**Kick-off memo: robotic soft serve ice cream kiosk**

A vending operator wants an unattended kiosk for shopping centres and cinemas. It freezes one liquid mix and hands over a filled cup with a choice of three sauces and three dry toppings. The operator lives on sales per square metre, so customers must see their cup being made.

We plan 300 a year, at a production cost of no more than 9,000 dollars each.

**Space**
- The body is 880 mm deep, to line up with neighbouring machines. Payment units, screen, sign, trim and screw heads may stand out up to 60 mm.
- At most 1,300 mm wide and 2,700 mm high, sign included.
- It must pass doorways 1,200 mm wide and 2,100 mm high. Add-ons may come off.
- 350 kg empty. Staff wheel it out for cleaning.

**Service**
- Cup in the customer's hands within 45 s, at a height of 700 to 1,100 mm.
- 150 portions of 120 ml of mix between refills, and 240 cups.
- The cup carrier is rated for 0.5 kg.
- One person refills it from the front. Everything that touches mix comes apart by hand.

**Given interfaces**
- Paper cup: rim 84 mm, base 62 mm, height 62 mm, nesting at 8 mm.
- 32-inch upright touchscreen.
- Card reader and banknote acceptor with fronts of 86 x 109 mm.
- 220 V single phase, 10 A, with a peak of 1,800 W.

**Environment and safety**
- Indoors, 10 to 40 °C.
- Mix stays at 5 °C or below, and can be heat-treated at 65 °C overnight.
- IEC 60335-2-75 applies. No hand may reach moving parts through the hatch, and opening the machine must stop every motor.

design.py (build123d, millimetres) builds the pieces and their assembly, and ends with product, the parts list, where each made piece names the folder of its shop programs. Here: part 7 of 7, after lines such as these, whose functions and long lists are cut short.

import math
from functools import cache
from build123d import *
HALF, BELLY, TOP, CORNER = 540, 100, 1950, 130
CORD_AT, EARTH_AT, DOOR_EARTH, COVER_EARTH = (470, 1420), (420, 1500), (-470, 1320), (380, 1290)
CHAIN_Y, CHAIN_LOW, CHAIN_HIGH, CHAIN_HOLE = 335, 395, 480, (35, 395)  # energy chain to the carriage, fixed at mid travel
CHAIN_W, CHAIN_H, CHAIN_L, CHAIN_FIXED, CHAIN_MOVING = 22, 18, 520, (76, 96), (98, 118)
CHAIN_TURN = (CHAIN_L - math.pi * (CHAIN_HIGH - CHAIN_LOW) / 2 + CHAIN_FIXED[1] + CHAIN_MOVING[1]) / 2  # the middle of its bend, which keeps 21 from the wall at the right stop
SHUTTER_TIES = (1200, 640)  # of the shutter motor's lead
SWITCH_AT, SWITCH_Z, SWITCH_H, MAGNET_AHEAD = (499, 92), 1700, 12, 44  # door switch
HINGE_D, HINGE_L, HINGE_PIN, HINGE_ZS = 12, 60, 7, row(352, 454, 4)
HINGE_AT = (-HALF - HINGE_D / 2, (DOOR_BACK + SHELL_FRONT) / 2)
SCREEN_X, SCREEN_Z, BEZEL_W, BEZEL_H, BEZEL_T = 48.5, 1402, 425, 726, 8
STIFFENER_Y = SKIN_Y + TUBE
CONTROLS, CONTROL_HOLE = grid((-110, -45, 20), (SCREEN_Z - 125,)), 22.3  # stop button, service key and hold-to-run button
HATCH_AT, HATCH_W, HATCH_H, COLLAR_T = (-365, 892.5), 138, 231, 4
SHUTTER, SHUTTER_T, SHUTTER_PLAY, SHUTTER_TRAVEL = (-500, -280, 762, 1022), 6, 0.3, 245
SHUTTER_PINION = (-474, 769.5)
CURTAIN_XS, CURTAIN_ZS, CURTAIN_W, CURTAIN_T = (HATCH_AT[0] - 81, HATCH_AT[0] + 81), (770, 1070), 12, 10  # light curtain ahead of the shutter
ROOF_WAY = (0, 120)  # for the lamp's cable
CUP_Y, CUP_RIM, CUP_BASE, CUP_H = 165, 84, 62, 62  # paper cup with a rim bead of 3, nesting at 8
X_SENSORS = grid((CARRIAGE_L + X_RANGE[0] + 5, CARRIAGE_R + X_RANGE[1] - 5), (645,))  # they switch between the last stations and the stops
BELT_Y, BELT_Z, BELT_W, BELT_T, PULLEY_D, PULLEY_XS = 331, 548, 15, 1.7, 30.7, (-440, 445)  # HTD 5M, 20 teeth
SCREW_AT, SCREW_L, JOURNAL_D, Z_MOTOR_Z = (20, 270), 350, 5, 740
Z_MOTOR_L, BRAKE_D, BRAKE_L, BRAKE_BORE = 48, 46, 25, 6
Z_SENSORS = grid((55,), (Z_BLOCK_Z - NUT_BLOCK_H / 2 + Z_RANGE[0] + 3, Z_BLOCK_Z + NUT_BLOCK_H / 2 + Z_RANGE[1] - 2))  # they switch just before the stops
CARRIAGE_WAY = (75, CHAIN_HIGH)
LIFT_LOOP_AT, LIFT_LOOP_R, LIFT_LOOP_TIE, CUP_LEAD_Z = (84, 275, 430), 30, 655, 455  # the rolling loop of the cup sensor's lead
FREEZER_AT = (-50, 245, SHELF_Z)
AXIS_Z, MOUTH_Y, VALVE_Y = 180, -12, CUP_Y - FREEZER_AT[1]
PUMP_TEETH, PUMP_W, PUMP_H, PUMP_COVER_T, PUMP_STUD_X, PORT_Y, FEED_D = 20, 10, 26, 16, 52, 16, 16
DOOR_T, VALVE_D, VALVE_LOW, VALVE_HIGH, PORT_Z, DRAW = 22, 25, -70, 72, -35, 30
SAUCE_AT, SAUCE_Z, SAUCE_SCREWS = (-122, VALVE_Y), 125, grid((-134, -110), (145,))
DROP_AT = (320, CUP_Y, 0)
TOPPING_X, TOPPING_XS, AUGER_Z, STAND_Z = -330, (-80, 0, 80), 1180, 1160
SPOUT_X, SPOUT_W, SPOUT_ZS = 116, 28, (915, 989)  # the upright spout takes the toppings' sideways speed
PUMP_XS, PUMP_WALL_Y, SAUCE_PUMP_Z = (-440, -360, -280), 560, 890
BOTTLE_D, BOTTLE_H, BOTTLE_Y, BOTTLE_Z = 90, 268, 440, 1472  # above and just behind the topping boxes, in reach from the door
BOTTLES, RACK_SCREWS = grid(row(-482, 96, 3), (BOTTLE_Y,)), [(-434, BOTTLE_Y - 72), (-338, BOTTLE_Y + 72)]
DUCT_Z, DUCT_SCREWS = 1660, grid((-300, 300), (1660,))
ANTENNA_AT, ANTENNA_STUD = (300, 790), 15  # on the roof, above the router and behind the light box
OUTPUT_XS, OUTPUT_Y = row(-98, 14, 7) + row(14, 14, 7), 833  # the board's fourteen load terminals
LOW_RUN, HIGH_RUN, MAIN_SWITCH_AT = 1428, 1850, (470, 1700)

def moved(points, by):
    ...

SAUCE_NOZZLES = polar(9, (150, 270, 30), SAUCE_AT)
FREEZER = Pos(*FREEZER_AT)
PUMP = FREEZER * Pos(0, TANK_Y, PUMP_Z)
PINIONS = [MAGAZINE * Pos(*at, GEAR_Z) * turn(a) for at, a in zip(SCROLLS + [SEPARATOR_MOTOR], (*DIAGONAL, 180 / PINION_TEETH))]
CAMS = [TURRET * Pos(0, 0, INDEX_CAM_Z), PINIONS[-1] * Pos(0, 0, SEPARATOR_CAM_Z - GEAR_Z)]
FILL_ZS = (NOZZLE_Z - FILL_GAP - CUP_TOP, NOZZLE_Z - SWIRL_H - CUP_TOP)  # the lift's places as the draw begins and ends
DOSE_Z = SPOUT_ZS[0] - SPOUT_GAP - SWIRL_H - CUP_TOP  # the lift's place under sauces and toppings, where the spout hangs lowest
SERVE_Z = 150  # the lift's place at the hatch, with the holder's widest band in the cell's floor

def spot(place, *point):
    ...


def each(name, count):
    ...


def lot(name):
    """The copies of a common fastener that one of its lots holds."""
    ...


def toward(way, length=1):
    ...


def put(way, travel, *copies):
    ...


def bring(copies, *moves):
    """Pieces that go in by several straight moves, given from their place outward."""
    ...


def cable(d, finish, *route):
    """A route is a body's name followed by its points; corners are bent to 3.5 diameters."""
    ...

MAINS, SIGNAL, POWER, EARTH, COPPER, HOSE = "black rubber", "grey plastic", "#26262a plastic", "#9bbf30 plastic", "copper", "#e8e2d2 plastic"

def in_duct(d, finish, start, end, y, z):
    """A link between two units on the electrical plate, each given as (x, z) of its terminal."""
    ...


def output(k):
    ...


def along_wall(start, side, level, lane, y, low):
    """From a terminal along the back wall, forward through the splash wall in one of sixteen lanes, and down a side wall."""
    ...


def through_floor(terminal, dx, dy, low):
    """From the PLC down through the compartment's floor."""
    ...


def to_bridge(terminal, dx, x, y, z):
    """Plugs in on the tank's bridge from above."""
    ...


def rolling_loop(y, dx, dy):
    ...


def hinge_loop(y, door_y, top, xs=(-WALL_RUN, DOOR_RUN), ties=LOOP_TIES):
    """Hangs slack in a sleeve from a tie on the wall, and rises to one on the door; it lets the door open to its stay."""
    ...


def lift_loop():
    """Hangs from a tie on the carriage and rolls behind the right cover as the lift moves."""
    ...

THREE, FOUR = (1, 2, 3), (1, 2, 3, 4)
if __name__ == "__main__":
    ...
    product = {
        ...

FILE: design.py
        # Mains 220 V 10 A: inlet -> main switch -> C16 breaker -> 32 A residual current breaker -> fused terminals -> inverter (10 A, beater motor),
        #   contactor (6.3 A, compressor and fan) and power supply (4 A). Earth: inlet -> stud on the back wall -> terminals, door and rear cover.
        #   All three draw at a power factor of 0.95, and the PLC holds their sum to 1800 W, 8.6 A: the compressor has its 750 W until the
        #   beater takes 700 W, and is slowed to 400 W as the beater reaches its full 1050 W; the 24 V supply takes 350 W at most.
        # 24 V 14.6 A logic rail: power supply -> terminals -> PLC, router, computer, both screens, payment units, sensors and LED panel.
        # Data: the computer gives the PLC its orders by RS-232, and reaches the router by Ethernet; the router's antenna stands on the roof.
        #   The PLC's RS-485 runs to the beater's inverter and to the compressor's: it starts them, sets their speeds and reads their faults.
        # 24 V motion rail: terminals -> safety relay -> output board, and on through the hatch relay -> two stepper drivers (X 2.8 A, Z 2 A)
        #   and the coil of the lift's brake (0.3 A), which so falls in whenever the drivers lose their supply.
        # Safety relay: the stop button or the door switch opens it, and it drops the inverter's safe torque off too. With the service key
        #   turned, it closes with the door open while the run button is held: so the freezer is washed and drained, and the axes are jogged.
        # Hatch relay: it is closed only while the shutter switch reads its tag, so the holder stands braked in the cell's floor while the hatch
        #   is open. The light curtain stops the shutter's H-bridge and sends the shutter back.
        # Output board, switched by the PLC: the contactor's coil, three sauce pumps, three augers, mix pump, UV lamp, turret, separator and
        #   The PLC itself switches only the two liquid valves and the two hot gas valves that thaw and pasteurise (0.33 A each).
        # PLC inputs: both safety relays' signal contacts, X and Z limits, cup in the holder, turret index (fork), scrolls at rest (fork), stack
        #   in the drop, next stack, shutter ends, light curtain, freezer door and mix level. Each magazine motor runs from slit to slit, and the
        #   turret turns only with the scrolls at rest and the stack in the drop run down.
        # Analog inputs: the temperatures of tank and cylinder, and the inverter's current, which tells when the ice cream is stiff. Each probe
        #   works its own branch: it holds 65 to 70 deg C for pasteurising, shuts the hot gas above that, and stops the selling over 5 deg C.
        # The mix pump runs on after each draw until its relief valve lifts, and the check valve keeps those 1.5 bar in the cylinder.
        # Each lead is drawn as one cable with all its cores, and its ties are left out
        "cables": [
            # mains and earth
            cable(10, MAINS, (470, 850, 1420), (470, 806, 1420), (470, 806, 1685), (470, 758, 1685)),
            cable(10, MAINS, (470, 758, 1715), (470, 812, 1715), (470, 812, 1885), (-336, 812, 1885), (-336, 812, 1821)),
            cable(3.5, EARTH, (464, 850, 1426), (464, 834, 1426), (420, 834, 1440), (420, 873.5, 1468), (420, 873.5, 1494)),
            cable(3.5, EARTH, (420, 873.5, 1506), (420, 873.5, 1545), (420, 842, 1580), (420, 842, 1866), (-95, 842, 1866), (-95, 842, 1808)),
            cable(3.5, EARTH, (426, 873.5, 1500), (450, 873.5, 1500), (434, 835, 1440), (434, 835, 1100), (380, 835, 1100), (380, 835, 1340), (380, 875.5, 1320), (380, 875.5, COVER_EARTH[1] + 6)),
            in_duct(5, MAINS, (-340, 1739), (-300, 1739), 826, 12), cable(6, MAINS, (-300, 826, 1821), (-300, 826, 1850), (-180, 826, 1850), (-180, 826, 1808)),
            in_duct(5, MAINS, (-180, 1752), (-260, 1740), 836, 12), in_duct(6, MAINS, (-140, 1752), (180, 1722.5), 836, 12), in_duct(7, MAINS, (-180, 1752), (-300, 1581), 814, 2),
            cable(8, MAINS, (-294, 800, 1439), (-294, 800, 1055), (140, 790, 1055), (140, 668, 1055)),
            cable(8, MAINS, (-264, 813, 1740), (-264, 813, 1000), (-20, 812, 1000), (-20, 812, 540), (-135, 530, 540), (-135, 530, 295.5)),
            cable(6, MAINS, (-135, 565, 255), (-135, 660, 255), (-135, 660, 318.5), (-42, 660, 318.5)),
            # 24 V and signals on the electrical plate
            in_duct(6, POWER, (220, 1722.5), (-100, 1752), 826, 12), in_duct(4, POWER, (-100, 1752), (-60, 1735), 834, 4), in_duct(5, POWER, (-140, 1752), (-220, 1730), 826, 4),
            in_duct(5, POWER, (-220, 1730), (100, 1730), 841, 4), in_duct(5, POWER, (104, 1730), (-220, 1559), 841, -4), in_duct(5, POWER, (-180, 1559), (-140, 1559), 837, -12), in_duct(5, POWER, (-220, 1730), (20, 1560), 833, -12),
            in_duct(4, SIGNAL, (-20, 1735), (-180, 1559), 826, -4), in_duct(4, SIGNAL, (-64, 1735), (-104, 1559), 820, -12), cable(6, SIGNAL, (56, 832, 1735), (56, 832, 1560)),
            in_duct(4, SIGNAL, (20, 1735), (-304, 1581), 820, -4), in_duct(4, SIGNAL, (24, 1735), (260, 1555), 828, -4), in_duct(6, SIGNAL, (64, 1735), (104, 1560), 832, -12),
            in_duct(3, SIGNAL, (-214, 1730), (-295, 1581), 830, -4), in_duct(3, SIGNAL, (-224, 1730), (-56, 1735), 819, 12), in_duct(3, SIGNAL, (96, 1730), (65, 1735), 821, 12),
            cable(4, SIGNAL, *through_floor(22, 0, 0, 1300), (-45, 784, 1200), (-45, 784, 920), (-20, 784, 870), (-20, 784, 660), (-135, 510, 660), (-135, 510, 295.5)),
            cable(3, SIGNAL, (ANTENNA_AT[0], 828, 1555), (ANTENNA_AT[0], 828, 1600), (*ANTENNA_AT, 1600), (*ANTENNA_AT, TOP - ANTENNA_STUD)),
            cable(3, POWER, output(0), (*output(0)[:2], 1446), (-56, OUTPUT_Y, 1446), (-56, 821, 1600), (-56, 821, DUCT_Z + 4), (-264, 821, DUCT_Z + 4), (-264, 821, 1740)),
            *[cable(4, POWER, *through_floor(plc, dx, 8, 1300), (dx - 20, 790, 1200), (dx - 20, 790, 620), (85, y, 620), (85, y, 310), (115, y, 310))
              for plc, dx, y in ((-66, -3, 615), (-54, 3, 660))],
            *[cable(4, POWER, *through_floor(plc, dx, 8, 1300), (dx - 20, 790, 1200), (dx - 20, 790, 640), (205, y, 640), (205, y, 310), (182, y, 310))
              for plc, dx, y in ((-62, -9, 532), (-58, 9, 462))],
            cable(14, "black plastic", (CHAIN_FIXED[1], CHAIN_Y, CHAIN_LOW), (CHAIN_TURN, CHAIN_Y, CHAIN_LOW), "x", (CHAIN_MOVING[1] + 15, CHAIN_Y, CHAIN_HIGH), (CHAIN_MOVING[1], CHAIN_Y, CHAIN_HIGH)),
            cable(6, POWER, *along_wall((-200, OUTPUT_Y, 1461), -1, LOW_RUN, 1, 464, BELT_Z), (PULLEY_XS[0], 464, BELT_Z), (PULLEY_XS[0], 430, BELT_Z)),
            cable(6, POWER, *along_wall((-105, OUTPUT_Y, 1461), -1, LOW_RUN, 2, 455, CHAIN_LOW), *rolling_loop(455, -5, -4.5),
                  (CARRIAGE_WAY[0] + 5, 283, CHAIN_HIGH), (150, 283, 550), (150, 283, 765), (80, 280, 765), (41.2, 280, 765)),
            cable(3, POWER, *along_wall((96, 813, 1730), -1, LOW_RUN, 11, 450, CHAIN_LOW), *rolling_loop(450, 0, 0.3),
                  (CARRIAGE_WAY[0], 287, CHAIN_HIGH), (143, 287, 556), (143, 281, 700), (143, 270, 800), (SCREW_AT[0] + BRAKE_D / 2, 270, 800)),
            cable(5, SIGNAL, *along_wall((-24, 813, 1735), -1, LOW_RUN, 13, 446, CHAIN_LOW), *rolling_loop(446, 5, 4.5),
                  (CARRIAGE_WAY[0] - 5, 292, CHAIN_HIGH), (100, 292, 440), (100, 292, Z_SENSORS[0][1]), (62, 292, Z_SENSORS[0][1])),
            cable(3, SIGNAL, "x", (55, 292, Z_SENSORS[0][1] + 13), (55, 292, Z_SENSORS[1][1] - 13)),
            cable(3, SIGNAL, "x", (62, 292, Z_SENSORS[1][1]), *lift_loop(), (29.5, 281, CUP_LEAD_Z), (29.5, 200, CUP_LEAD_Z), (0, CUP_Y, 500), (0, CUP_Y, 564)),
            cable(4, SIGNAL, *along_wall((-16, 813, 1735), -1, LOW_RUN, 14, 437, 690), (-459, 437, 690), (-459, 348, 690), (-459, 348, 652)),
            cable(4, SIGNAL, (-451, 348, 652), (-451, 348, 690), (-451, 420, 690), (455, 420, 690), (455, 348, 690), (X_SENSORS[1][0], 348, 690), (X_SENSORS[1][0], 348, 652)),
            # sauces, toppings, freezer and magazine
            *[cable(4, POWER, *along_wall(output(1 + i), -1, LOW_RUN, 4 + i, 612 + 6 * i, 945 + 6 * i), (x, 612 + 6 * i, 945 + 6 * i), (x, 612 + 6 * i, SAUCE_PUMP_Z + 18.5))
              for i, x in enumerate(PUMP_XS)],
            *[cable(4, POWER, *along_wall(output(4 + i), -1, LOW_RUN, 8 + i, 396, 1240 + 6 * i), (TOPPING_X + x, 396, 1240 + 6 * i), (TOPPING_X + x, 396, AUGER_Z + 24.3))
              for i, x in enumerate(TOPPING_XS)],
            cable(5, POWER, output(8), (118, OUTPUT_Y, 1368), (118, 515, 1368), (80, 515, 1435), (-42.5, 515, 1435)),
            cable(5, POWER, output(9), (132, OUTPUT_Y, 1264), (118, 760, 1264), (118, 203, 1264), (-30, 203, 1264)),
            cable(4, POWER, output(10), (146, OUTPUT_Y, 875), (146, 546, 875), (-10, 546, 875), (-10, 275, 875)),
            cable(4, POWER, *along_wall(output(11), 1, LOW_RUN, 1, 355, 853.5), (320, 355, 853.5), (320, 337, 853.5)),
            cable(4, POWER, *along_wall(output(12), 1, LOW_RUN, 2, CUP_Y, 853.5), (476.5, CUP_Y, 853.5)),
            cable(4, SIGNAL, *along_wall((60, 825, 1825), 1, HIGH_RUN, 5, 400, 932), (450, 245, 932), (450, 245, 880), (362, 245, 880)),
            cable(3, SIGNAL, (362, 251, 877), (385, 251, 877), (385, 315, 879), (323, 315, 879)), cable(3, SIGNAL, (362, 239, 877), (440, 239, 877), (440, CUP_Y, 898), (420.5, CUP_Y, 898)),
            cable(3, SIGNAL, (420.5, CUP_Y, 904), (435, CUP_Y, 904), (435, CUP_Y, 944.5), (389, CUP_Y, 944.5)),
            cable(3, SIGNAL, *to_bridge(-14, 8, 50, 515, 1355.5)), cable(3, SIGNAL, *to_bridge(-22, -8, -150, 515, 1355.5)),
            cable(4, POWER, output(13), (*output(13)[:2], 1440), (139, 823, 1440), (139, 823, 1368), (139, 690, 1368), (100, 617, 1445), (-50, 617, 1445), (-50, 617, 1412.5)),
            cable(3, SIGNAL, (16, 813, 1735), (16, 813, 1416), (135, 813, 1416), (135, 813, 872), (135, 555, 872), (-50, 555, 872), (-50, 555, 972), (-50, 543, 972)),
            cable(3, SIGNAL, (-26, 813, 1735), (-26, 813, 1410), (125, 813, 1410), (125, 813, 1120), (125, 225.5, 1120), (125, 225.5, 1010), (57, 225.5, 1010)),
            cable(4, SIGNAL, *along_wall((-215, 800, 1830), 1, HIGH_RUN, 10, 200, 1706), (SWITCH_AT[0], 160, 1706), (SWITCH_AT[0], 111, 1706)),
            cable(4, POWER, *along_wall((-125, 835, 1808), -1, HIGH_RUN, 14, 680, 1900), (-400, 680, 1940), (0, 600, 1940), (*ROOF_WAY, 1940), (*ROOF_WAY, 2083), (100, 120, 2083), (100, 164.5, 2083)),
            # door: seven cables cross its hinge in hanging loops, six of them one inside the other
            cable(7, POWER, *along_wall((-160, 835, 1808), -1, HIGH_RUN, 4, 160, 1760), *hinge_loop(160, 60, 1225), (160, 60, 1225), (160, 60, 1327)),
            cable(5, SIGNAL, *along_wall((-40, 821, 1825), -1, HIGH_RUN, 11, 140, 1760), *hinge_loop(140, 76, 1215), (140, 76, 1215), (140, 76, 1327)),
            cable(5, SIGNAL, (275, 828, 1555), (275, 828, 1600), *along_wall((275, 780, 1600), -1, HIGH_RUN, 15, 130, 1760), *hinge_loop(130, 82, 1205), (180, 82, 1205), (180, 82, 1327)),
            cable(4, POWER, *along_wall(output(7), -1, LOW_RUN, 0, 138, 1270), *hinge_loop(138, 58, 677.5, (-505, SHUTTER_PINION[0]), SHUTTER_TIES)),
            cable(6, SIGNAL, *along_wall((100, 800, 1830), -1, HIGH_RUN, 9, 170, 1760), *hinge_loop(170, 50, 1205), (-455, 22, 1205), (-455, 22, 1150), (-478, 22, 1110), (-478, 22, 1040)),
            cable(5, SIGNAL, *along_wall((-215, 790, 1830), -1, HIGH_RUN, 10, 150, 1760), *hinge_loop(150, 70, 1235), (CONTROLS[0][0], 70, 1235), (CONTROLS[0][0], 70, CONTROLS[0][1] - 11)),
            *[cable(4, SIGNAL, "door", (a + 11, 66, z), (b - 11, 66, z)) for (a, z), (b, _) in zip(CONTROLS, CONTROLS[1:])],
            cable(3.5, EARTH, *along_wall((-175, 842, 1808), -1, HIGH_RUN, 6, 180, 1760), *hinge_loop(180, 40, 1240), (DOOR_EARTH[0], 6.5, 1280), (DOOR_EARTH[0], 6.5, DOOR_EARTH[1] - 6)),
            cable(5, SIGNAL, "door", (130, 66, 1477), (130, 66, 1540), (130, STIFFENER_Y, 1540)), cable(5, SIGNAL, "door", (95, 70, SCREEN_Z), (50.5, 70, SCREEN_Z)),
            cable(5, SIGNAL, "door", (190, 66, 1477), (190, 66, 1600), (-237, 66, 1600)), cable(5, SIGNAL, "door", (-327, 40, 1548), (-424, 40, 1548), (-424, 0, 1548)),
            *[cable(3, SIGNAL, "door", (-470, 22, 1040), (-470, 22, 1115), (x, 10, 1115), (x, 10, CURTAIN_ZS[1])) for x in CURTAIN_XS],
            cable(3, SIGNAL, "door", (-486, 22, 1040), (-486, 22, 1095), (-245, 22, 1095), (-245, 22, 470), (-330, 22, 470), (-330, 22, 498)),
            # refrigerant: discharge line; for the cylinder and for the tank, the lagged line from its expansion valve and the suction line
            cable(8, COPPER, (30, 530, 367.5), (30, 530, 510), (30, 800, 510), (30, 800, 473.5)),
            cable(8, COPPER, (165, 615, 378.5), (165, 615, 560), (-58, 474, 560), (-58, 474, 912), (-104, 420, 912), (-104, 259, 912), (-104, 259, 1010)),
            cable(10, COPPER, (4, 473.5, 1010), (4, 473.5, 915), (-42, 474, 860), (-42, 474, 520), (-40, 530, 440), (-40, 530, 367.5)),
            cable(8, COPPER, (165, 660, 378.5), (165, 660, 590), (-9, 800, 590), (-9, 800, 1030), (-38, 754, 1070), (-38, 754, 1278.5), (0, 744.1, 1278.5)),
            cable(8, COPPER, (-100, 744.1, 1178.5), (-64, 754, 1178.5), (-64, 754, 1098), (-140, 735, 1098), (-140, 705, 1128), (-140, 685, 1128)),
            cable(8, COPPER, (40, 685, 1128), (40, 720, 1128), (40, 720, 1040), (-31, 800, 1020), (-31, 800, 570), (-10, 530, 570), (-10, 530, 367.5)),
            # hot gas joins each line behind its expansion valve, whose bulb is strapped to the suction line
            cable(6, COPPER, (165, 565, 333.5), (165, 565, 430), (165, 615, 430)), cable(6, COPPER, (165, 495, 333.5), (165, 495, 400), (195, 540, 470), (195, 660, 470), (165, 660, 470)),
            cable(2, COPPER, (191, 615, 357.5), (210, 615, 357.5), (210, 615, 540), (-35, 480, 540), (-35, 474, 780)),
            cable(2, COPPER, (191, 660, 357.5), (215, 660, 357.5), (215, 660, 600), (-25, 795, 600), (-25, 798, 780)),
            # silicone sauce hoses
            *[cable(8, HOSE, (*bottle, BOTTLE_Z + BOTTLE_H), (*bottle, 1780), (x - 9, 545, 1780), (x - 9, 545, 922)) for bottle, x in zip(BOTTLES, PUMP_XS)],
            *[cable(8, HOSE, (x + 9, 545, 922), (x + 9, 545, z), (-212, 520, z), (-212, 243, z), (*nozzle, z), (*nozzle, 975))
              for x, z, nozzle in zip(PUMP_XS, (1030, 1020, 1010), moved(SAUCE_NOZZLES, FREEZER_AT))],
        ],
        "order": [
            {"group": "deck", "steps": [{"put": ["Base deck-1"]}, put("-z", 10, *lot("deck nuts")), put("+z", 20, "Deck lug-1")]},
            {"group": "shelf", "steps": [{"put": ["Shelf-1"]}, put("-z", 10, *lot("shelf nuts"), *lot("small shelf nuts"))]},
            {"group": "stand top", "steps": [{"put": ["Stand top-1"]}, put("-z", 10, *lot("doser nuts"), *lot("stand nuts"))]},
            {"group": "steady plate", "steps": [{"put": ["Steady plate-1"]}, put("-z", 10, *lot("steady nuts"))]},
            {"group": "splash wall", "steps": [{"put": ["Splash wall-1"]}, put("+y", 10, *lot("splash wall nuts"))]},
            {"group": "left wall", "steps": [{"put": ["Left wall-1"]}, put("-x", 30, *each("Wall stud", 4))]},
            {"group": "back wall", "steps": [{"put": ["Back wall-1"]}, put("-y", 10, *lot("cover nuts")), put("+y", 30, *each("Plate stud", 5))]},
            {"group": "lock post", "steps": [{"put": ["Lock post-1"]}, put("-x", 50, *each("Lock pin", 3))]},
            {"put": ["Floor pan-1"]},
            put("+z", 200, *each("Castor channel", 2)), put("+z", 60, *each("Castor nut", 16)), put("+z", 200, *each("Cross tube", 3)), put("+z", 200, "@deck"), put("+z", 200, *each("Front post", 2), *each("Rear post", 2)),
            put("+z", 60, *each("Shelf rail", 2)), put("+z", 60, *each("Shelf bearer", 2)), put("+z", 60, "@shelf"), put("+z", 60, *each("Magazine riser", 2), *each("Stand cheek", 2)),
            put("+z", 60, "@stand top"), put("-x", 60, "@left wall"), put("+x", 60, "Right wall-1"), put("+z", 300, "Switch bracket-1", "@steady plate"), put("+z", 450, "@splash wall"),
            put("-y", 320, *each("Bulkhead wing", 2)), put("-y", 320, "Post tie-1"), put("-y", 60, "@lock post"), put("+z", 200, "Roof-1"),
            put("-y", 60, "Front flange-1"), put("+y", 60, "@back wall"), put("-x", 40, *each("Hinge pin half", 4)),
            put("-y", 20, *each("Post nut", 8)), put("-z", 10, *lot("switch nuts")), put("+z", 20, *each("Riser nut", 4), *each("Shelf grommet", 2)),
            put("-z", 30, *each("Castor plate", 4), *each("Castor fork", 4), *each("Castor wheel", 4)), bring([*each("Castor bolt", 16)], ("-z", 38), ("-y", 900)),
            {"group": "electrics", "steps": [
                {"put": ["Electrical plate-1"]}, put("+y", 30, *each("Board standoff", 6), *lot("unit nuts")), put("-y", 40, "DIN rail-1", "Wire duct-1", "Power supply-1", "Inverter-1", *each("Stepper driver", 2), "Router-1", "Output board-1"),
                put("-y", 20, *lot("rail screws"), *lot("unit tab screws"), *each("Board screw", 6), *lot("supply screws")),
                put("-y", 40, "Line breaker-1", "Breaker-1", "Contactor-1", "Safety relay-1", "Terminal row-1", "PLC-1", "Hatch relay-1")]},
            put("-y", 20, *each("Splash wall grommet", 8)[:4]), put("-z", 20, *each("Splash wall grommet", 8)[4:]),
            bring(["@electrics"], ("-y", 20), ("+z", 28), ("-y", 150), ("-z", 28), ("-y", 130), ("-x", 110), ("-y", 650)), put("-y", 20, "Earth tag-1"), put("-y", 20, *each("Plate nut", 5)),
            put("+z", 30, "Antenna-1"), bring(["Sensor nut-4"], ("-z", 80), ("-y", 800)),
            put("+y", 40, "Mains inlet-1"), bring(["Inlet nut-1"], ("-y", 60), ("+z", 160), ("-x", 260), ("-y", 800)), bring(["Main switch-1"], ("+y", 20), ("-x", 260), ("-y", 800)), bring(["Main switch handle-1"], ("-y", 20), ("-x", 100), ("-y", 700)),
            bring(["Electrical cover-1"], ("-y", 20), ("+x", 230), ("-y", 700)), bring(["Electrical cover-2"], ("-y", 20), ("-x", 200), ("-y", 700)), put("-y", 20, *lot("electrical cover screws")),
            {"group": "cooler", "steps": [{"put": ["Condenser-1", "Compressor-1", "Condenser fan-1"]}, put("+z", 250, *each("Solenoid valve", 2), *each("Hot gas valve", 2)), put("+z", 250, *each("Expansion valve", 2))]},
            bring(["@cooler"], ("+z", 20), ("+y", 500)), bring(lot("unit screws"), ("+z", 30), ("+y", 420)), put("+y", 60, "Air duct-1"), put("+y", 60, *lot("air duct screws")),
            {"group": "bulkhead", "steps": [{"put": ["Bulkhead-1"]}, put("+y", 10, *lot("bulkhead nuts"), *each("Bulkhead grommet", 3))]},
            bring(["@bulkhead"], ("-y", 60), ("+z", 45), ("-y", 300)), put("-y", 20, *lot("bulkhead screws")),
            {"group": "sauce pumps", "steps": [{"put": ["Pump bracket-1"]}, put("+y", 10, *lot("sauce pump nuts")), put("-y", 75, *each("Sauce pump", 3), *each("Sauce rotor", 3)), put("-y", 20, *lot("sauce pump screws"))]},
            bring(["@sauce pumps"], ("+z", 5), ("+x", 90), ("+y", 400)), bring(lot("pump bracket screws"), ("+z", 10), ("-y", 550)),
            {"group": "bottle shelf", "steps": [
                {"put": ["Bottle shelf-1"]}, put("-z", 10, *lot("bottle shelf nuts")), put("-x", 20, "Shelf end-1"), put("+z", 160, "Bottle rack-1"), put("+z", 80, *lot("rack foot screws"))]},
            bring(["@bottle shelf"], ("+x", 40), ("-y", 550)), put("+x", 20, *each("Wall nut", 4)),
            {"group": "barrel", "steps": [{"put": ["Cylinder-1"]}, put("-y", 30, "Cylinder flange-1"), put("+y", 30, "Cylinder end-1"), put("+y", 300, "Evaporator-1"), put("+y", 30, "Cylinder probe-1")]},
            {"group": "gear motor", "steps": [
                {"put": ["Drive coupling-1"]}, put("-z", 30, "Coupling key-1"), put("+y", 130, "Beater reducer-1", "Beater motor-1", "Reducer output-1"),
                put("+y", 20, "Coupling washer-1"), put("+y", 25, "Coupling screw-1")]},
            {"group": "beater", "steps": [
                {"put": ["Beater shaft-1"]}, put("-y", 280, *each("Beater helix", 2)), put("-y", 250, "Beater ring-3"), put("-y", 250, "Beater ring-2"), put("-y", 250, "Beater ring-1"),
                *[step for k, way in enumerate(("+x", "+z", "-x")) for step in (put(way, 25, f"Scraper pin-{2 * k + 1}", f"Scraper pin-{2 * k + 2}"), put(way, 25, f"Scraper-{k + 1}"))],
                put("-z", 30, "Pusher pin-1"), put("-y", 300, "Beater idler-1"), put("-y", 60, "End pusher-1")]},
            {"group": "piston", "steps": [{"put": ["Draw piston-1"]}, put("-z", 60, "Piston O-ring-2"), put("-z", 30, "Piston O-ring-1")]},
            {"group": "valve", "steps": [{"put": ["Freezer door-1"]}, put("+y", 20, "Door O-ring-1"), put("-z", 30, "Star nozzle-1"), put("+z", 150, "@piston")]},
            {"group": "agitator", "steps": [{"put": ["Agitator shaft-1"]}, put("-z", 40, "Agitator paddle-1")]},
            {"group": "feed tube", "steps": [{"put": ["Feed tube-1"]}, put("-z", 30, "Feed O-ring-1"), put("+z", 30, "Feed O-ring-2"), put("+z", 30, "Check valve-1")]},
            {"group": "agitator drive", "steps": [
                {"put": ["Agitator housing-1"]}, put("-z", 20, "Agitator seal-1", "Agitator O-ring-1"), put("+z", 50, "Agitator motor-1", "Agitator motor shaft-1"), put("-z", 30, *lot("agitator motor screws"))]},
            {"group": "pump", "steps": [
                {"put": ["Pump bridge-1"]}, put("-z", 20, *each("Agitator stud", 2)), put("+z", 40, "Pump motor-1", "Pump motor shaft-1", "@agitator drive"), put("+z", 190, "Level probe-1", "Temperature probe-1"),
                put("+z", 80, *each("Agitator nut", 2)), put("-z", 40, *lot("pump motor screws")), put("-z", 190, "Sensor nut-2", "Sensor nut-3"),
                {"group": "pump body", "steps": [
                    {"put": ["Pump body-1"]}, put("+z", 20, "Pump seal-1", "Air jet-1", *each("Pump dowel", 2)), put("+z", 20, "Seal retainer-1"), put("-y", 20, "Relief valve-1"),
                    put("-z", 30, "Idler pin-1", "Pump O-ring-1", *each("Pump stud", 2))]},
                put("-z", 40, "@pump body"), put("+z", 20, *each("Pump screw", 2)), bring(["Pump key-1"], ("+x", 3), ("-z", 20)),
                put("-z", 50, "Pump drive gear-1"), put("-z", 50, "Pump idler gear-1"),
                {"group": "pump cover", "steps": [{"put": ["Pump cover-1"]}, put("-z", 20, "Suction tube-1")]},
                put("-z", 50, "@pump cover"), put("-z", 30, *each("Pump nut", 2)), put("-z", 30, "@agitator"), put("+x", 20, "Agitator screw-1")]},
            {"group": "sauce head", "steps": [{"put": ["Sauce bracket-1"]}, put("+z", 60, *each("Sauce nozzle", 3))]},
            {"group": "freezer front", "steps": [
                {"put": ["Freezer front-1"]}, put("+y", 10, *lot("front nuts"), *lot("sauce bracket nuts"), *lot("door sensor nuts")),
                put("+x", 10, *lot("left side nuts")[:3]), put("-x", 10, *lot("right side nuts")[:3]), put("+y", 30, *each("Front rib", 2))]},
            {"group": "freezer back", "steps": [{"put": ["Freezer back-1"]}, put("+x", 10, *lot("left side nuts")[3:]), put("-x", 10, *lot("right side nuts")[3:])]},
            {"group": "tank", "steps": [{"put": ["Mix tank-1"]}, put("-z", 170, "Wall coil-1"), put("-z", 20, "Tank coil-1")]},
            {"group": "freezer top", "steps": [{"put": ["Freezer top-1"]}, put("-z", 10, *lot("top nuts"))]},
            {"group": "freezer", "steps": [
                {"put": ["Freezer base-1"]}, put("+z", 30, "Cylinder wall-1", "Reducer bracket-1"), put("+z", 250, *each("Reducer tie", 2)), put("-y", 40, "@freezer front"), put("+y", 40, "@freezer back"), put("+z", 30, "@freezer top"),
                bring(["@gear motor"], ("+y", 36), ("+x", 260)), put("-y", 360, *each("Reducer screw", 4)),
                put("-y", 330, "@barrel"), put("-y", 20, *each("Flange screw", 4)), bring(["Cylinder circlip-1"], ("+y", 11), ("+z", 360)), put("+z", 220, "@tank"), put("+z", 300, "Feed socket-1"),
                put("-y", 320, "Rear bush-1"), put("-y", 320, "Rear seal-1"), {"put": ["Cylinder jacket-1", "Tank jacket-1"], "in_place": "poured"},
                put("+z", 230, "@feed tube"), bring(["UV lamp-1"], ("+y", 5), ("-z", 90)), put("-y", 20, *each("Lamp screw", 3)),
                put("-y", 360, "@beater"), put("-y", 30, *each("Door stud", 4)), put("-y", 60, "@valve"), put("-y", 30, *each("Door knob", 4)),
                put("+z", 40, "Draw actuator-1", "Actuator rod-1"), put("+x", 40, "Piston pin-1"), put("-x", 15, "Piston clip-1"), put("-y", 110, *each("Actuator cheek", 2)), put("-y", 20, *each("Cheek screw", 4)),
                put("+x", 40, "Actuator bolt-1"), put("-x", 20, "Actuator nut-1"), put("-y", 110, "@sauce head", *each("Sensor spacer", 2)),
                put("-y", 30, "Freezer door sensor-1"), put("-y", 35, *lot("sauce bracket screws"), *lot("door sensor screws")),
                put("+z", 220, "@pump"), put("+z", 20, *each("Bridge screw", 2)), put("-x", 40, "Freezer side-1"), put("+x", 200, "Freezer side-2"),
                put("-x", 20, *lot("left side screws")), put("+x", 20, *lot("right side screws"))]},
            put("-y", 750, "@freezer"), bring(lot("freezer screws"), ("+z", 12), ("+y", 500)), put("-y", 400, "Infill panel-1"), put("+z", 20, *lot("infill screws")),
            {"group": "cell", "steps": [{"put": ["Cell wall-1"]}, put("-z", 20, "Cell floor-1"), put("+z", 20, "Cell roof-1"), put("+y", 40, "Cell bracket-1")]},
            put("-y", 480, "@cell"), bring(lot("cell screws"), ("+z", 220), ("-y", 450)),
            {"group": "lid", "steps": [{"put": ["Tank lid-1"]}, put("+z", 30, "Lid knob-1"), put("-z", 20, "Lid knob screw-1")]},
            bring(["Rear lid-1"], ("+z", 16), ("+x", 320), ("-y", 800)), bring(["@lid"], ("+z", 40), ("-y", 500)),
            put("+z", 60, "Doser block-1"), put("+z", 60, *each("Doser screw", 2)),
            {"group": "augers", "steps": [
                {"put": ["Auger bracket-1"]}, put("+y", 30, *each("Auger motor", 3), *each("Auger motor shaft", 3)), put("-y", 20, *each("Auger motor screw", 6)), put("-y", 30, *each("Auger", 3)), put("+z", 20, *each("Auger set screw", 3))]},
            bring(["@augers"], ("+y", 140), ("+z", 80), ("-y", 550)), put("+z", 20, *lot("auger bracket screws")),
            {"group": "chute", "steps": [{"put": ["Chute back-1"]}, put("-y", 30, "Chute slope-1", "Chute wall-1"), put("-y", 30, "Chute front-1")]},
            put("-y", 150, "@chute"), put("-y", 20, *lot("chute screws")),
            *[{"group": f"box {i}", "steps": [{"put": [f"Topping box-{i}"]}, put("-y", 110, f"Topping gate-{i}"), put("-z", 20, f"Gate screw-{i}")]} for i in THREE],
            bring([f"@box {i}" for i in THREE], ("+z", 20), ("-y", 350)), put("+z", 30, *each("Topping lid", 3)), bring([*each("Sauce bottle", 3)], ("+z", 65), ("+x", 50), ("-y", 500)),
            *[{"group": f"scroll {i}", "steps": [
                {"put": [f"Scroll spindle-{i}"]}, put("+z", 70, f"Scroll-{i}"), put("-z", 30, f"Scroll pinion-{i}"), {"put": [f"Scroll set screw-{i}"], "from": list(at.x_axis.direction), "travel": 20}]} for i, at in zip(FOUR, PINIONS)],
            {"group": "magazine top", "steps": [{"put": ["Magazine top-1"]}, put("+z", 30, "Thrust bush-1"), put("-z", 30, "Stack sensor-1"), put("-z", 30, *each("Magazine sensor screw", 4)[2:])]},
            {"group": "turret", "steps": [{"put": ["Turret disc-1"]}, put("+z", 10, *lot("disc nuts")), put("+z", 30, *each("Cup tube", 4)), put("+z", 60, "Turret disc-2"), put("-z", 20, "Turret spindle-1"), put("-z", 20, *each("Disc screw", 4))]},
            {"group": "magazine", "steps": [
                {"put": ["Magazine tray-1"]}, put("-z", 40, "Cup chute-1"), put("-z", 30, "Separator motor-1", "Separator motor shaft-1", "Turret motor-1", "Turret motor shaft-1"),
                put("+z", 60, *lot("magazine motor screws"), "Magazine sensor-1", *each("Pillar", 4)), put("+z", 50, *each("Magazine sensor screw", 4)[:2]), put("-z", 20, *each("Pillar screw", 8)[:4]),
                put("+z", 60, "Scroll pinion-5"), {"put": ["Separator set screw-1"], "path": [list(PINIONS[-1].x_axis.direction * 13), toward("+z", 100)]},
                put("+z", 60, "Ring gear-1"), put("+z", 60, "Index cam-1", "Separator cam-1"), *[{"put": [f"Cam set screw-{i + 1}"], "path": [list(at.x_axis.direction * 25), toward("+z", 100)]} for i, at in enumerate(CAMS)],
                put("+z", 60, *each("Fork spacer", 2)), bring([*each("Fork sensor", 2)], ("+x", 12), ("+z", 90)), put("+z", 50, *lot("index fork screws"), *lot("separator fork screws")),
                put("+z", 90, *[f"@scroll {i}" for i in FOUR]), put("+z", 50, "@magazine top"), put("+z", 20, *each("Pillar screw", 8)[4:]),
                put("+z", 100, "@turret"), put("+x", 20, "Spindle set screw-1")]},
            put("-y", 500, "@magazine"), bring([*each("Magazine screw", 4)], ("+z", 750), ("-y", 550)),
            put("+z", 60, "Steady pin-1"), put("+z", 10, *each("Steady washer", 2)), put("+z", 20, *each("Steady screw", 2)),
            {"group": "trough", "steps": [{"put": ["Chain trough-1"]}, put("-z", 10, *lot("trough nuts")), put("+z", 30, "Fixed chain end-1"), put("+z", 30, *each("Fixed end screw", 2))]},
            put("-y", 300, "Tray shelf-1", "@trough"), put("-y", 20, *lot("tray shelf screws"), *lot("trough screws")),
            {"group": "carriage", "steps": [
                {"put": ["Carriage plate-1"]}, put("-y", 30, "Z rail-1", *each("Z sensor", 2), "Z stop-1", "Lift bracket-1", "Carriage grommet-1"),
                put("-y", 25, *lot("z rail screws"), *lot("z sensor screws"), "Z stop screw-1", *lot("lift bracket screws")),
                put("-z", 90, "Z block-1"), put("-y", 60, "Nut block-1", "Screw foot-1"), put("-y", 60, *lot("z block screws")), put("+y", 25, *lot("foot screws"), "Belt clamp-1"), put("-y", 25, *lot("clamp screws")),
                bring(["Foot bearing outer ring-1", "Foot bearing inner ring-1"], ("+z", 8), ("-y", 60)), put("+z", 30, "Lead nut-1"), put("+z", 20, *lot("lead nut screws")),
                put("+z", 370, "Z motor-1", "Z brake-1", "Lead screw-1"), put("-z", 20, *each("Z motor screw", 4)), put("+z", 90, "Motor hood-1"), put("+y", 20, *lot("hood screws"))]},
            {"group": "holder", "steps": [
                {"put": ["Holder post-1"]}, put("+x", 20, "Post cheek-1"), put("+z", 30, "Holder seat-1"), put("+z", 50, "Cup sensor-1"), put("-z", 50, "Sensor nut-1"), put("+z", 30, "Cup holder-1"), put("-z", 20, *each("Holder screw", 3))]},
            {"group": "x drive", "steps": [
                {"put": ["X motor plate-1"]}, put("+y", 40, "X motor-1", "X motor shaft-1"), put("+y", 90, *each("X motor screw", 4)), put("-y", 30, "X pulley-1"), put("+x", 20, "Pulley set screw-1")]},
            {"group": "carrier", "steps": [
                {"put": ["X base-1"]}, put("-y", 100, "Rail bar-1", *each("X sensor", 2), "Idler axle-1", "@x drive"), put("-y", 30, "X rail-1", "X idler-1"), put("-y", 20, "Idler washer-1"),
                put("-y", 45, *each("X rail screw", 16), *lot("x sensor screws"), *each("Motor plate screw", 4), "Idler screw-1"), put("-x", 500, "X block-1"), put("+x", 500, "X block-2"), put("-y", 50, *each("X stop", 2)),
                put("-y", 70, "@carriage"), put("-y", 25, *each("X block screw", 8)),
                {"put": ["X belt-1"], "in_place": "wound"},  # looped over both pulleys, then tightened at the motor plate
                bring(["Clamp jaw-1"], ("-z", 3), ("-y", 4), ("+x", 200)), put("-z", 18, *each("Jaw screw", 2)), put("+x", 140, "Right cover-1"), put("-x", 90, "Left cover-1"),
                put("+x", 20, *lot("right cover screws")), put("-x", 20, *lot("left cover screws")), put("-y", 40, "@holder"), put("-x", 20, *lot("left post screws")), put("+x", 20, *lot("right post screws")),
                put("-z", 95, "Belt cover-1"), put("-z", 20, *lot("belt cover screws")), put("+y", 60, "Moving chain end-1"), put("+y", 60, *lot("moving end screws"))]},
            {"group": "drip tray", "steps": [{"put": ["Drip tray-1"]}, put("-x", 20, "Tray end-1"), put("+x", 20, "Tray end-2")]},
            put("-y", 400, "@carrier"), put("-y", 70, *each("X base screw", 4)), put("-y", 300, "@drip tray"),
            {"group": "plinth", "steps": [{"put": ["Plinth-1"]}, put("+z", 30, *each("Plinth nut", 4))]},
            *[{"group": f"rib {i}", "steps": [{"put": [f"Box rib-{i}"]}, put("-y", 10, *lot("rib nuts")[2 * i - 2:2 * i])]} for i in (1, 2)],
            {"group": "box back", "steps": [{"put": ["Box back-1"]}, put("-y", 20, "LED panel-1")]},
            {"group": "light box", "steps": [
                {"put": ["Box wrap-1"]}, put("-z", 30, "@plinth"), put("-y", 30, "Box front-1"), put("+y", 30, "@rib 1", "@rib 2"), put("+z", 20, "Box grommet-1"),
                bring(["Diffuser-1"], ("+y", 60), ("-x", 120), ("+y", 120)), put("-y", 30, *each("Sign standoff", 3)),
                put("-y", 30, "Sign-1"), put("+y", 30, *each("Sign screw", 3)), put("-y", 30, "Neon figure-1", *each("Neon dash", 2), "Neon dot-1"), put("+y", 30, "@box back"), put("+y", 20, *lot("box screws"))]},
            put("+z", 60, "@light box"), bring([*lot("plinth screws"), "Roof grommet-1"], ("-z", 45), ("-y", 150)),
            bring(["Door switch-1"], ("+z", 5), ("-x", 60), ("-y", 100)), put("+z", 30, *each("Switch screw", 2)), put("-y", 30, "Door seal-1"), put("+z", 20, "Stay collar-1"),
            {"group": "shutter", "steps": [{"put": ["Shutter-1"]}, put("+y", 20, "Shutter rack-1", "Shutter tag-1"), put("+y", 20, *each("Rack screw", 3))]},
            {"group": "shutter drive", "steps": [
                {"put": ["Shutter bracket-1"]}, put("+y", 30, "Shutter motor-1", "Shutter motor shaft-1"), put("-y", 20, *lot("shutter motor screws")), put("-y", 30, "Shutter pinion-1"), put("+x", 20, "Shutter set screw-1")]},
            {"group": "service panel", "steps": [
                {"put": ["Service bracket-1"]}, put("+y", 40, "Service screen-1", "Stop button-1", "Service key-1", "Run button-1"),
                put("-y", 60, *lot("service screen screws"), "Computer-1", *each("Control nut", 3)), put("+y", 20, *lot("computer screws"))]},
            {"group": "hatch frame", "steps": [{"put": ["Hatch frame-1"]}, put("-y", 20, *lot("guide nuts"), *lot("hatch sensor nuts"))]},

            {"group": "door", "steps": [
                {"put": ["Door skin-1"]}, put("+x", 60, "Lock rim-1"), put("-x", 60, "Door rim-1"), put("+y", 80, *each("Door stiffener", 2), "Lock stile-1", "@hatch frame", "Magnet bracket-1"),
                put("+y", 80, "Door lug-1", *each("Anti-lift lug", 2)), put("+y", 40, "Door flange-1"), put("-x", 30, *each("Hinge socket half", 4)), put("+y", 20, *each("Stiffener nut", 8)), put("-z", 10, *lot("magnet nuts")),
                put("-y", 20, *each("Acceptor stud", 4), "Door earth stud-1"), bring(["Hatch collar-1"], ("+z", 330), ("+y", 80)),
                bring([*each("Light curtain", 2)], ("+z", 330), ("+y", 80)), put("+y", 80, *each("Curtain screw", 4)), put("-y", 20, "Main fascia-1", "Side fascia-1"), put("-y", 20, "Screen bezel-1", "Window rim-1"),
                put("+y", 80, "Window tape-1", "Tall tape-1", "Door magnet-1", "Door earth tag-1"), put("+y", 80, "Window pane-1", "Tall pane-1", "Touchscreen-1", "Bill acceptor-1"), put("-y", 30, "Card reader-1", "Acceptor bezel-1"),
                put("+y", 80, *lot("screen screws"), *lot("reader screws"), *each("Acceptor nut", 4), "Door earth nut-1"), put("+y", 80, "@service panel", "@shutter"), put("+y", 80, *lot("service bracket screws"), *each("Shutter guide", 2), *each("Shutter stop", 2), "Hatch sensor-1", "Shutter switch-1"),
                put("+y", 80, "@shutter drive"), put("+y", 80, *lot("guide screws"), *lot("shutter bracket screws"), *lot("hatch sensor screws")), put("+z", 20, *each("Magnet screw", 2), "Stay sleeve-1"),
                put("+x", 50, "Lock body-1", "Lock pinion-1", "Lock handle-1"), put("-x", 20, *lot("lock screws"), "Lock bar-1"), put("-x", 20, *each("Bar sleeve", 3)), put("-x", 20, *each("Bar wave washer", 3)), put("-x", 20, *each("Bar washer", 3)), put("-x", 20, *lot("bar screws")),
                put("+z", 20, "Door stay-1"), put("+z", 20, "Stay washer-1"), put("+z", 30, "Stay screw-1")]},
            {"group": "deck pin", "steps": [{"put": ["Deck pin screw-1"]}, put("-z", 25, "Stay sleeve-2")]},
            # the door drops on its pins only while it stands open; its stay is pinned before it is shut and locked
            {**bring(["@door"], ("+z", 20), ("-y", 300)), "turn": {"at": [*HINGE_AT, HINGE_ZS[0]], "axis": toward("-z"), "angle": 100}},
            put("+z", 30, "@deck pin"),
            {"group": "rear cover", "steps": [
                {"put": ["Rear cover-1"]}, put("+y", 20, *each("Mesh stud", 10), "Cover earth stud-1"), put("-y", 20, "Insect screen-1", "Outlet screen-1", "Cover earth tag-1"), put("-y", 20, *each("Mesh nut", 10), "Cover earth nut-1")]},
            put("+y", 40, "@rear cover"), put("+y", 20, *each("Cover screw", 14)),
        ],
        "show": [
            {"move": {"x": DROP_AT[0], "z": 120, "turret": 90}, "seconds": 1},
            {"move": {"separator": 360}, "seconds": 0.5},
            {"move": {"x": FREEZER_AT[0]}, "seconds": 1},
            {"move": {"z": FILL_ZS[0], "draw valve": DRAW}, "seconds": 0.6},
            {"move": {"z": FILL_ZS[1], "beater": 720, "mix pump": 1080, "agitator": 360}, "seconds": 0.8, "steady": True},
            {"move": {"draw valve": 0}, "seconds": 0.4},
            {"move": {"z": DOSE_Z}, "seconds": 0.2},
            {"move": {"x": FREEZER_AT[0] + SAUCE_AT[0]}, "seconds": 0.2},
            {"move": {"sauce 1": 720}, "seconds": 0.4},
            {"move": {"x": TOPPING_X + SPOUT_X}, "seconds": 0.2},
            {"move": {"topping 2": 360}, "seconds": 0.4},
            {"move": {"z": 0}, "seconds": 0.7},
            {"move": {"x": HATCH_AT[0]}, "seconds": 0.4},
            {"move": {"z": SERVE_Z}, "seconds": 0.7},
            {"move": {"shutter": SHUTTER_TRAVEL}, "seconds": 1},
        ],
        "spec": {"size": [None, 880, None], "grams": 350000, "volts": 220, "watts": 1800,
                 "work": [{"drive": "lock", "by": "hand", "out": "lock bar", "travel": 31, "newtons": 320}],
                 "flows": [{"of": "ice cream mix", "bar": 1.5, "in": spot(PUMP, 0, -PORT_Y, -PUMP_COVER_T), "out": spot(FREEZER, 0, VALVE_Y, AXIS_Z + VALVE_LOW - 10),
                            "open": {"draw valve": DRAW}, "shut": {"draw valve": 0}, "bore": 8}]},
    }
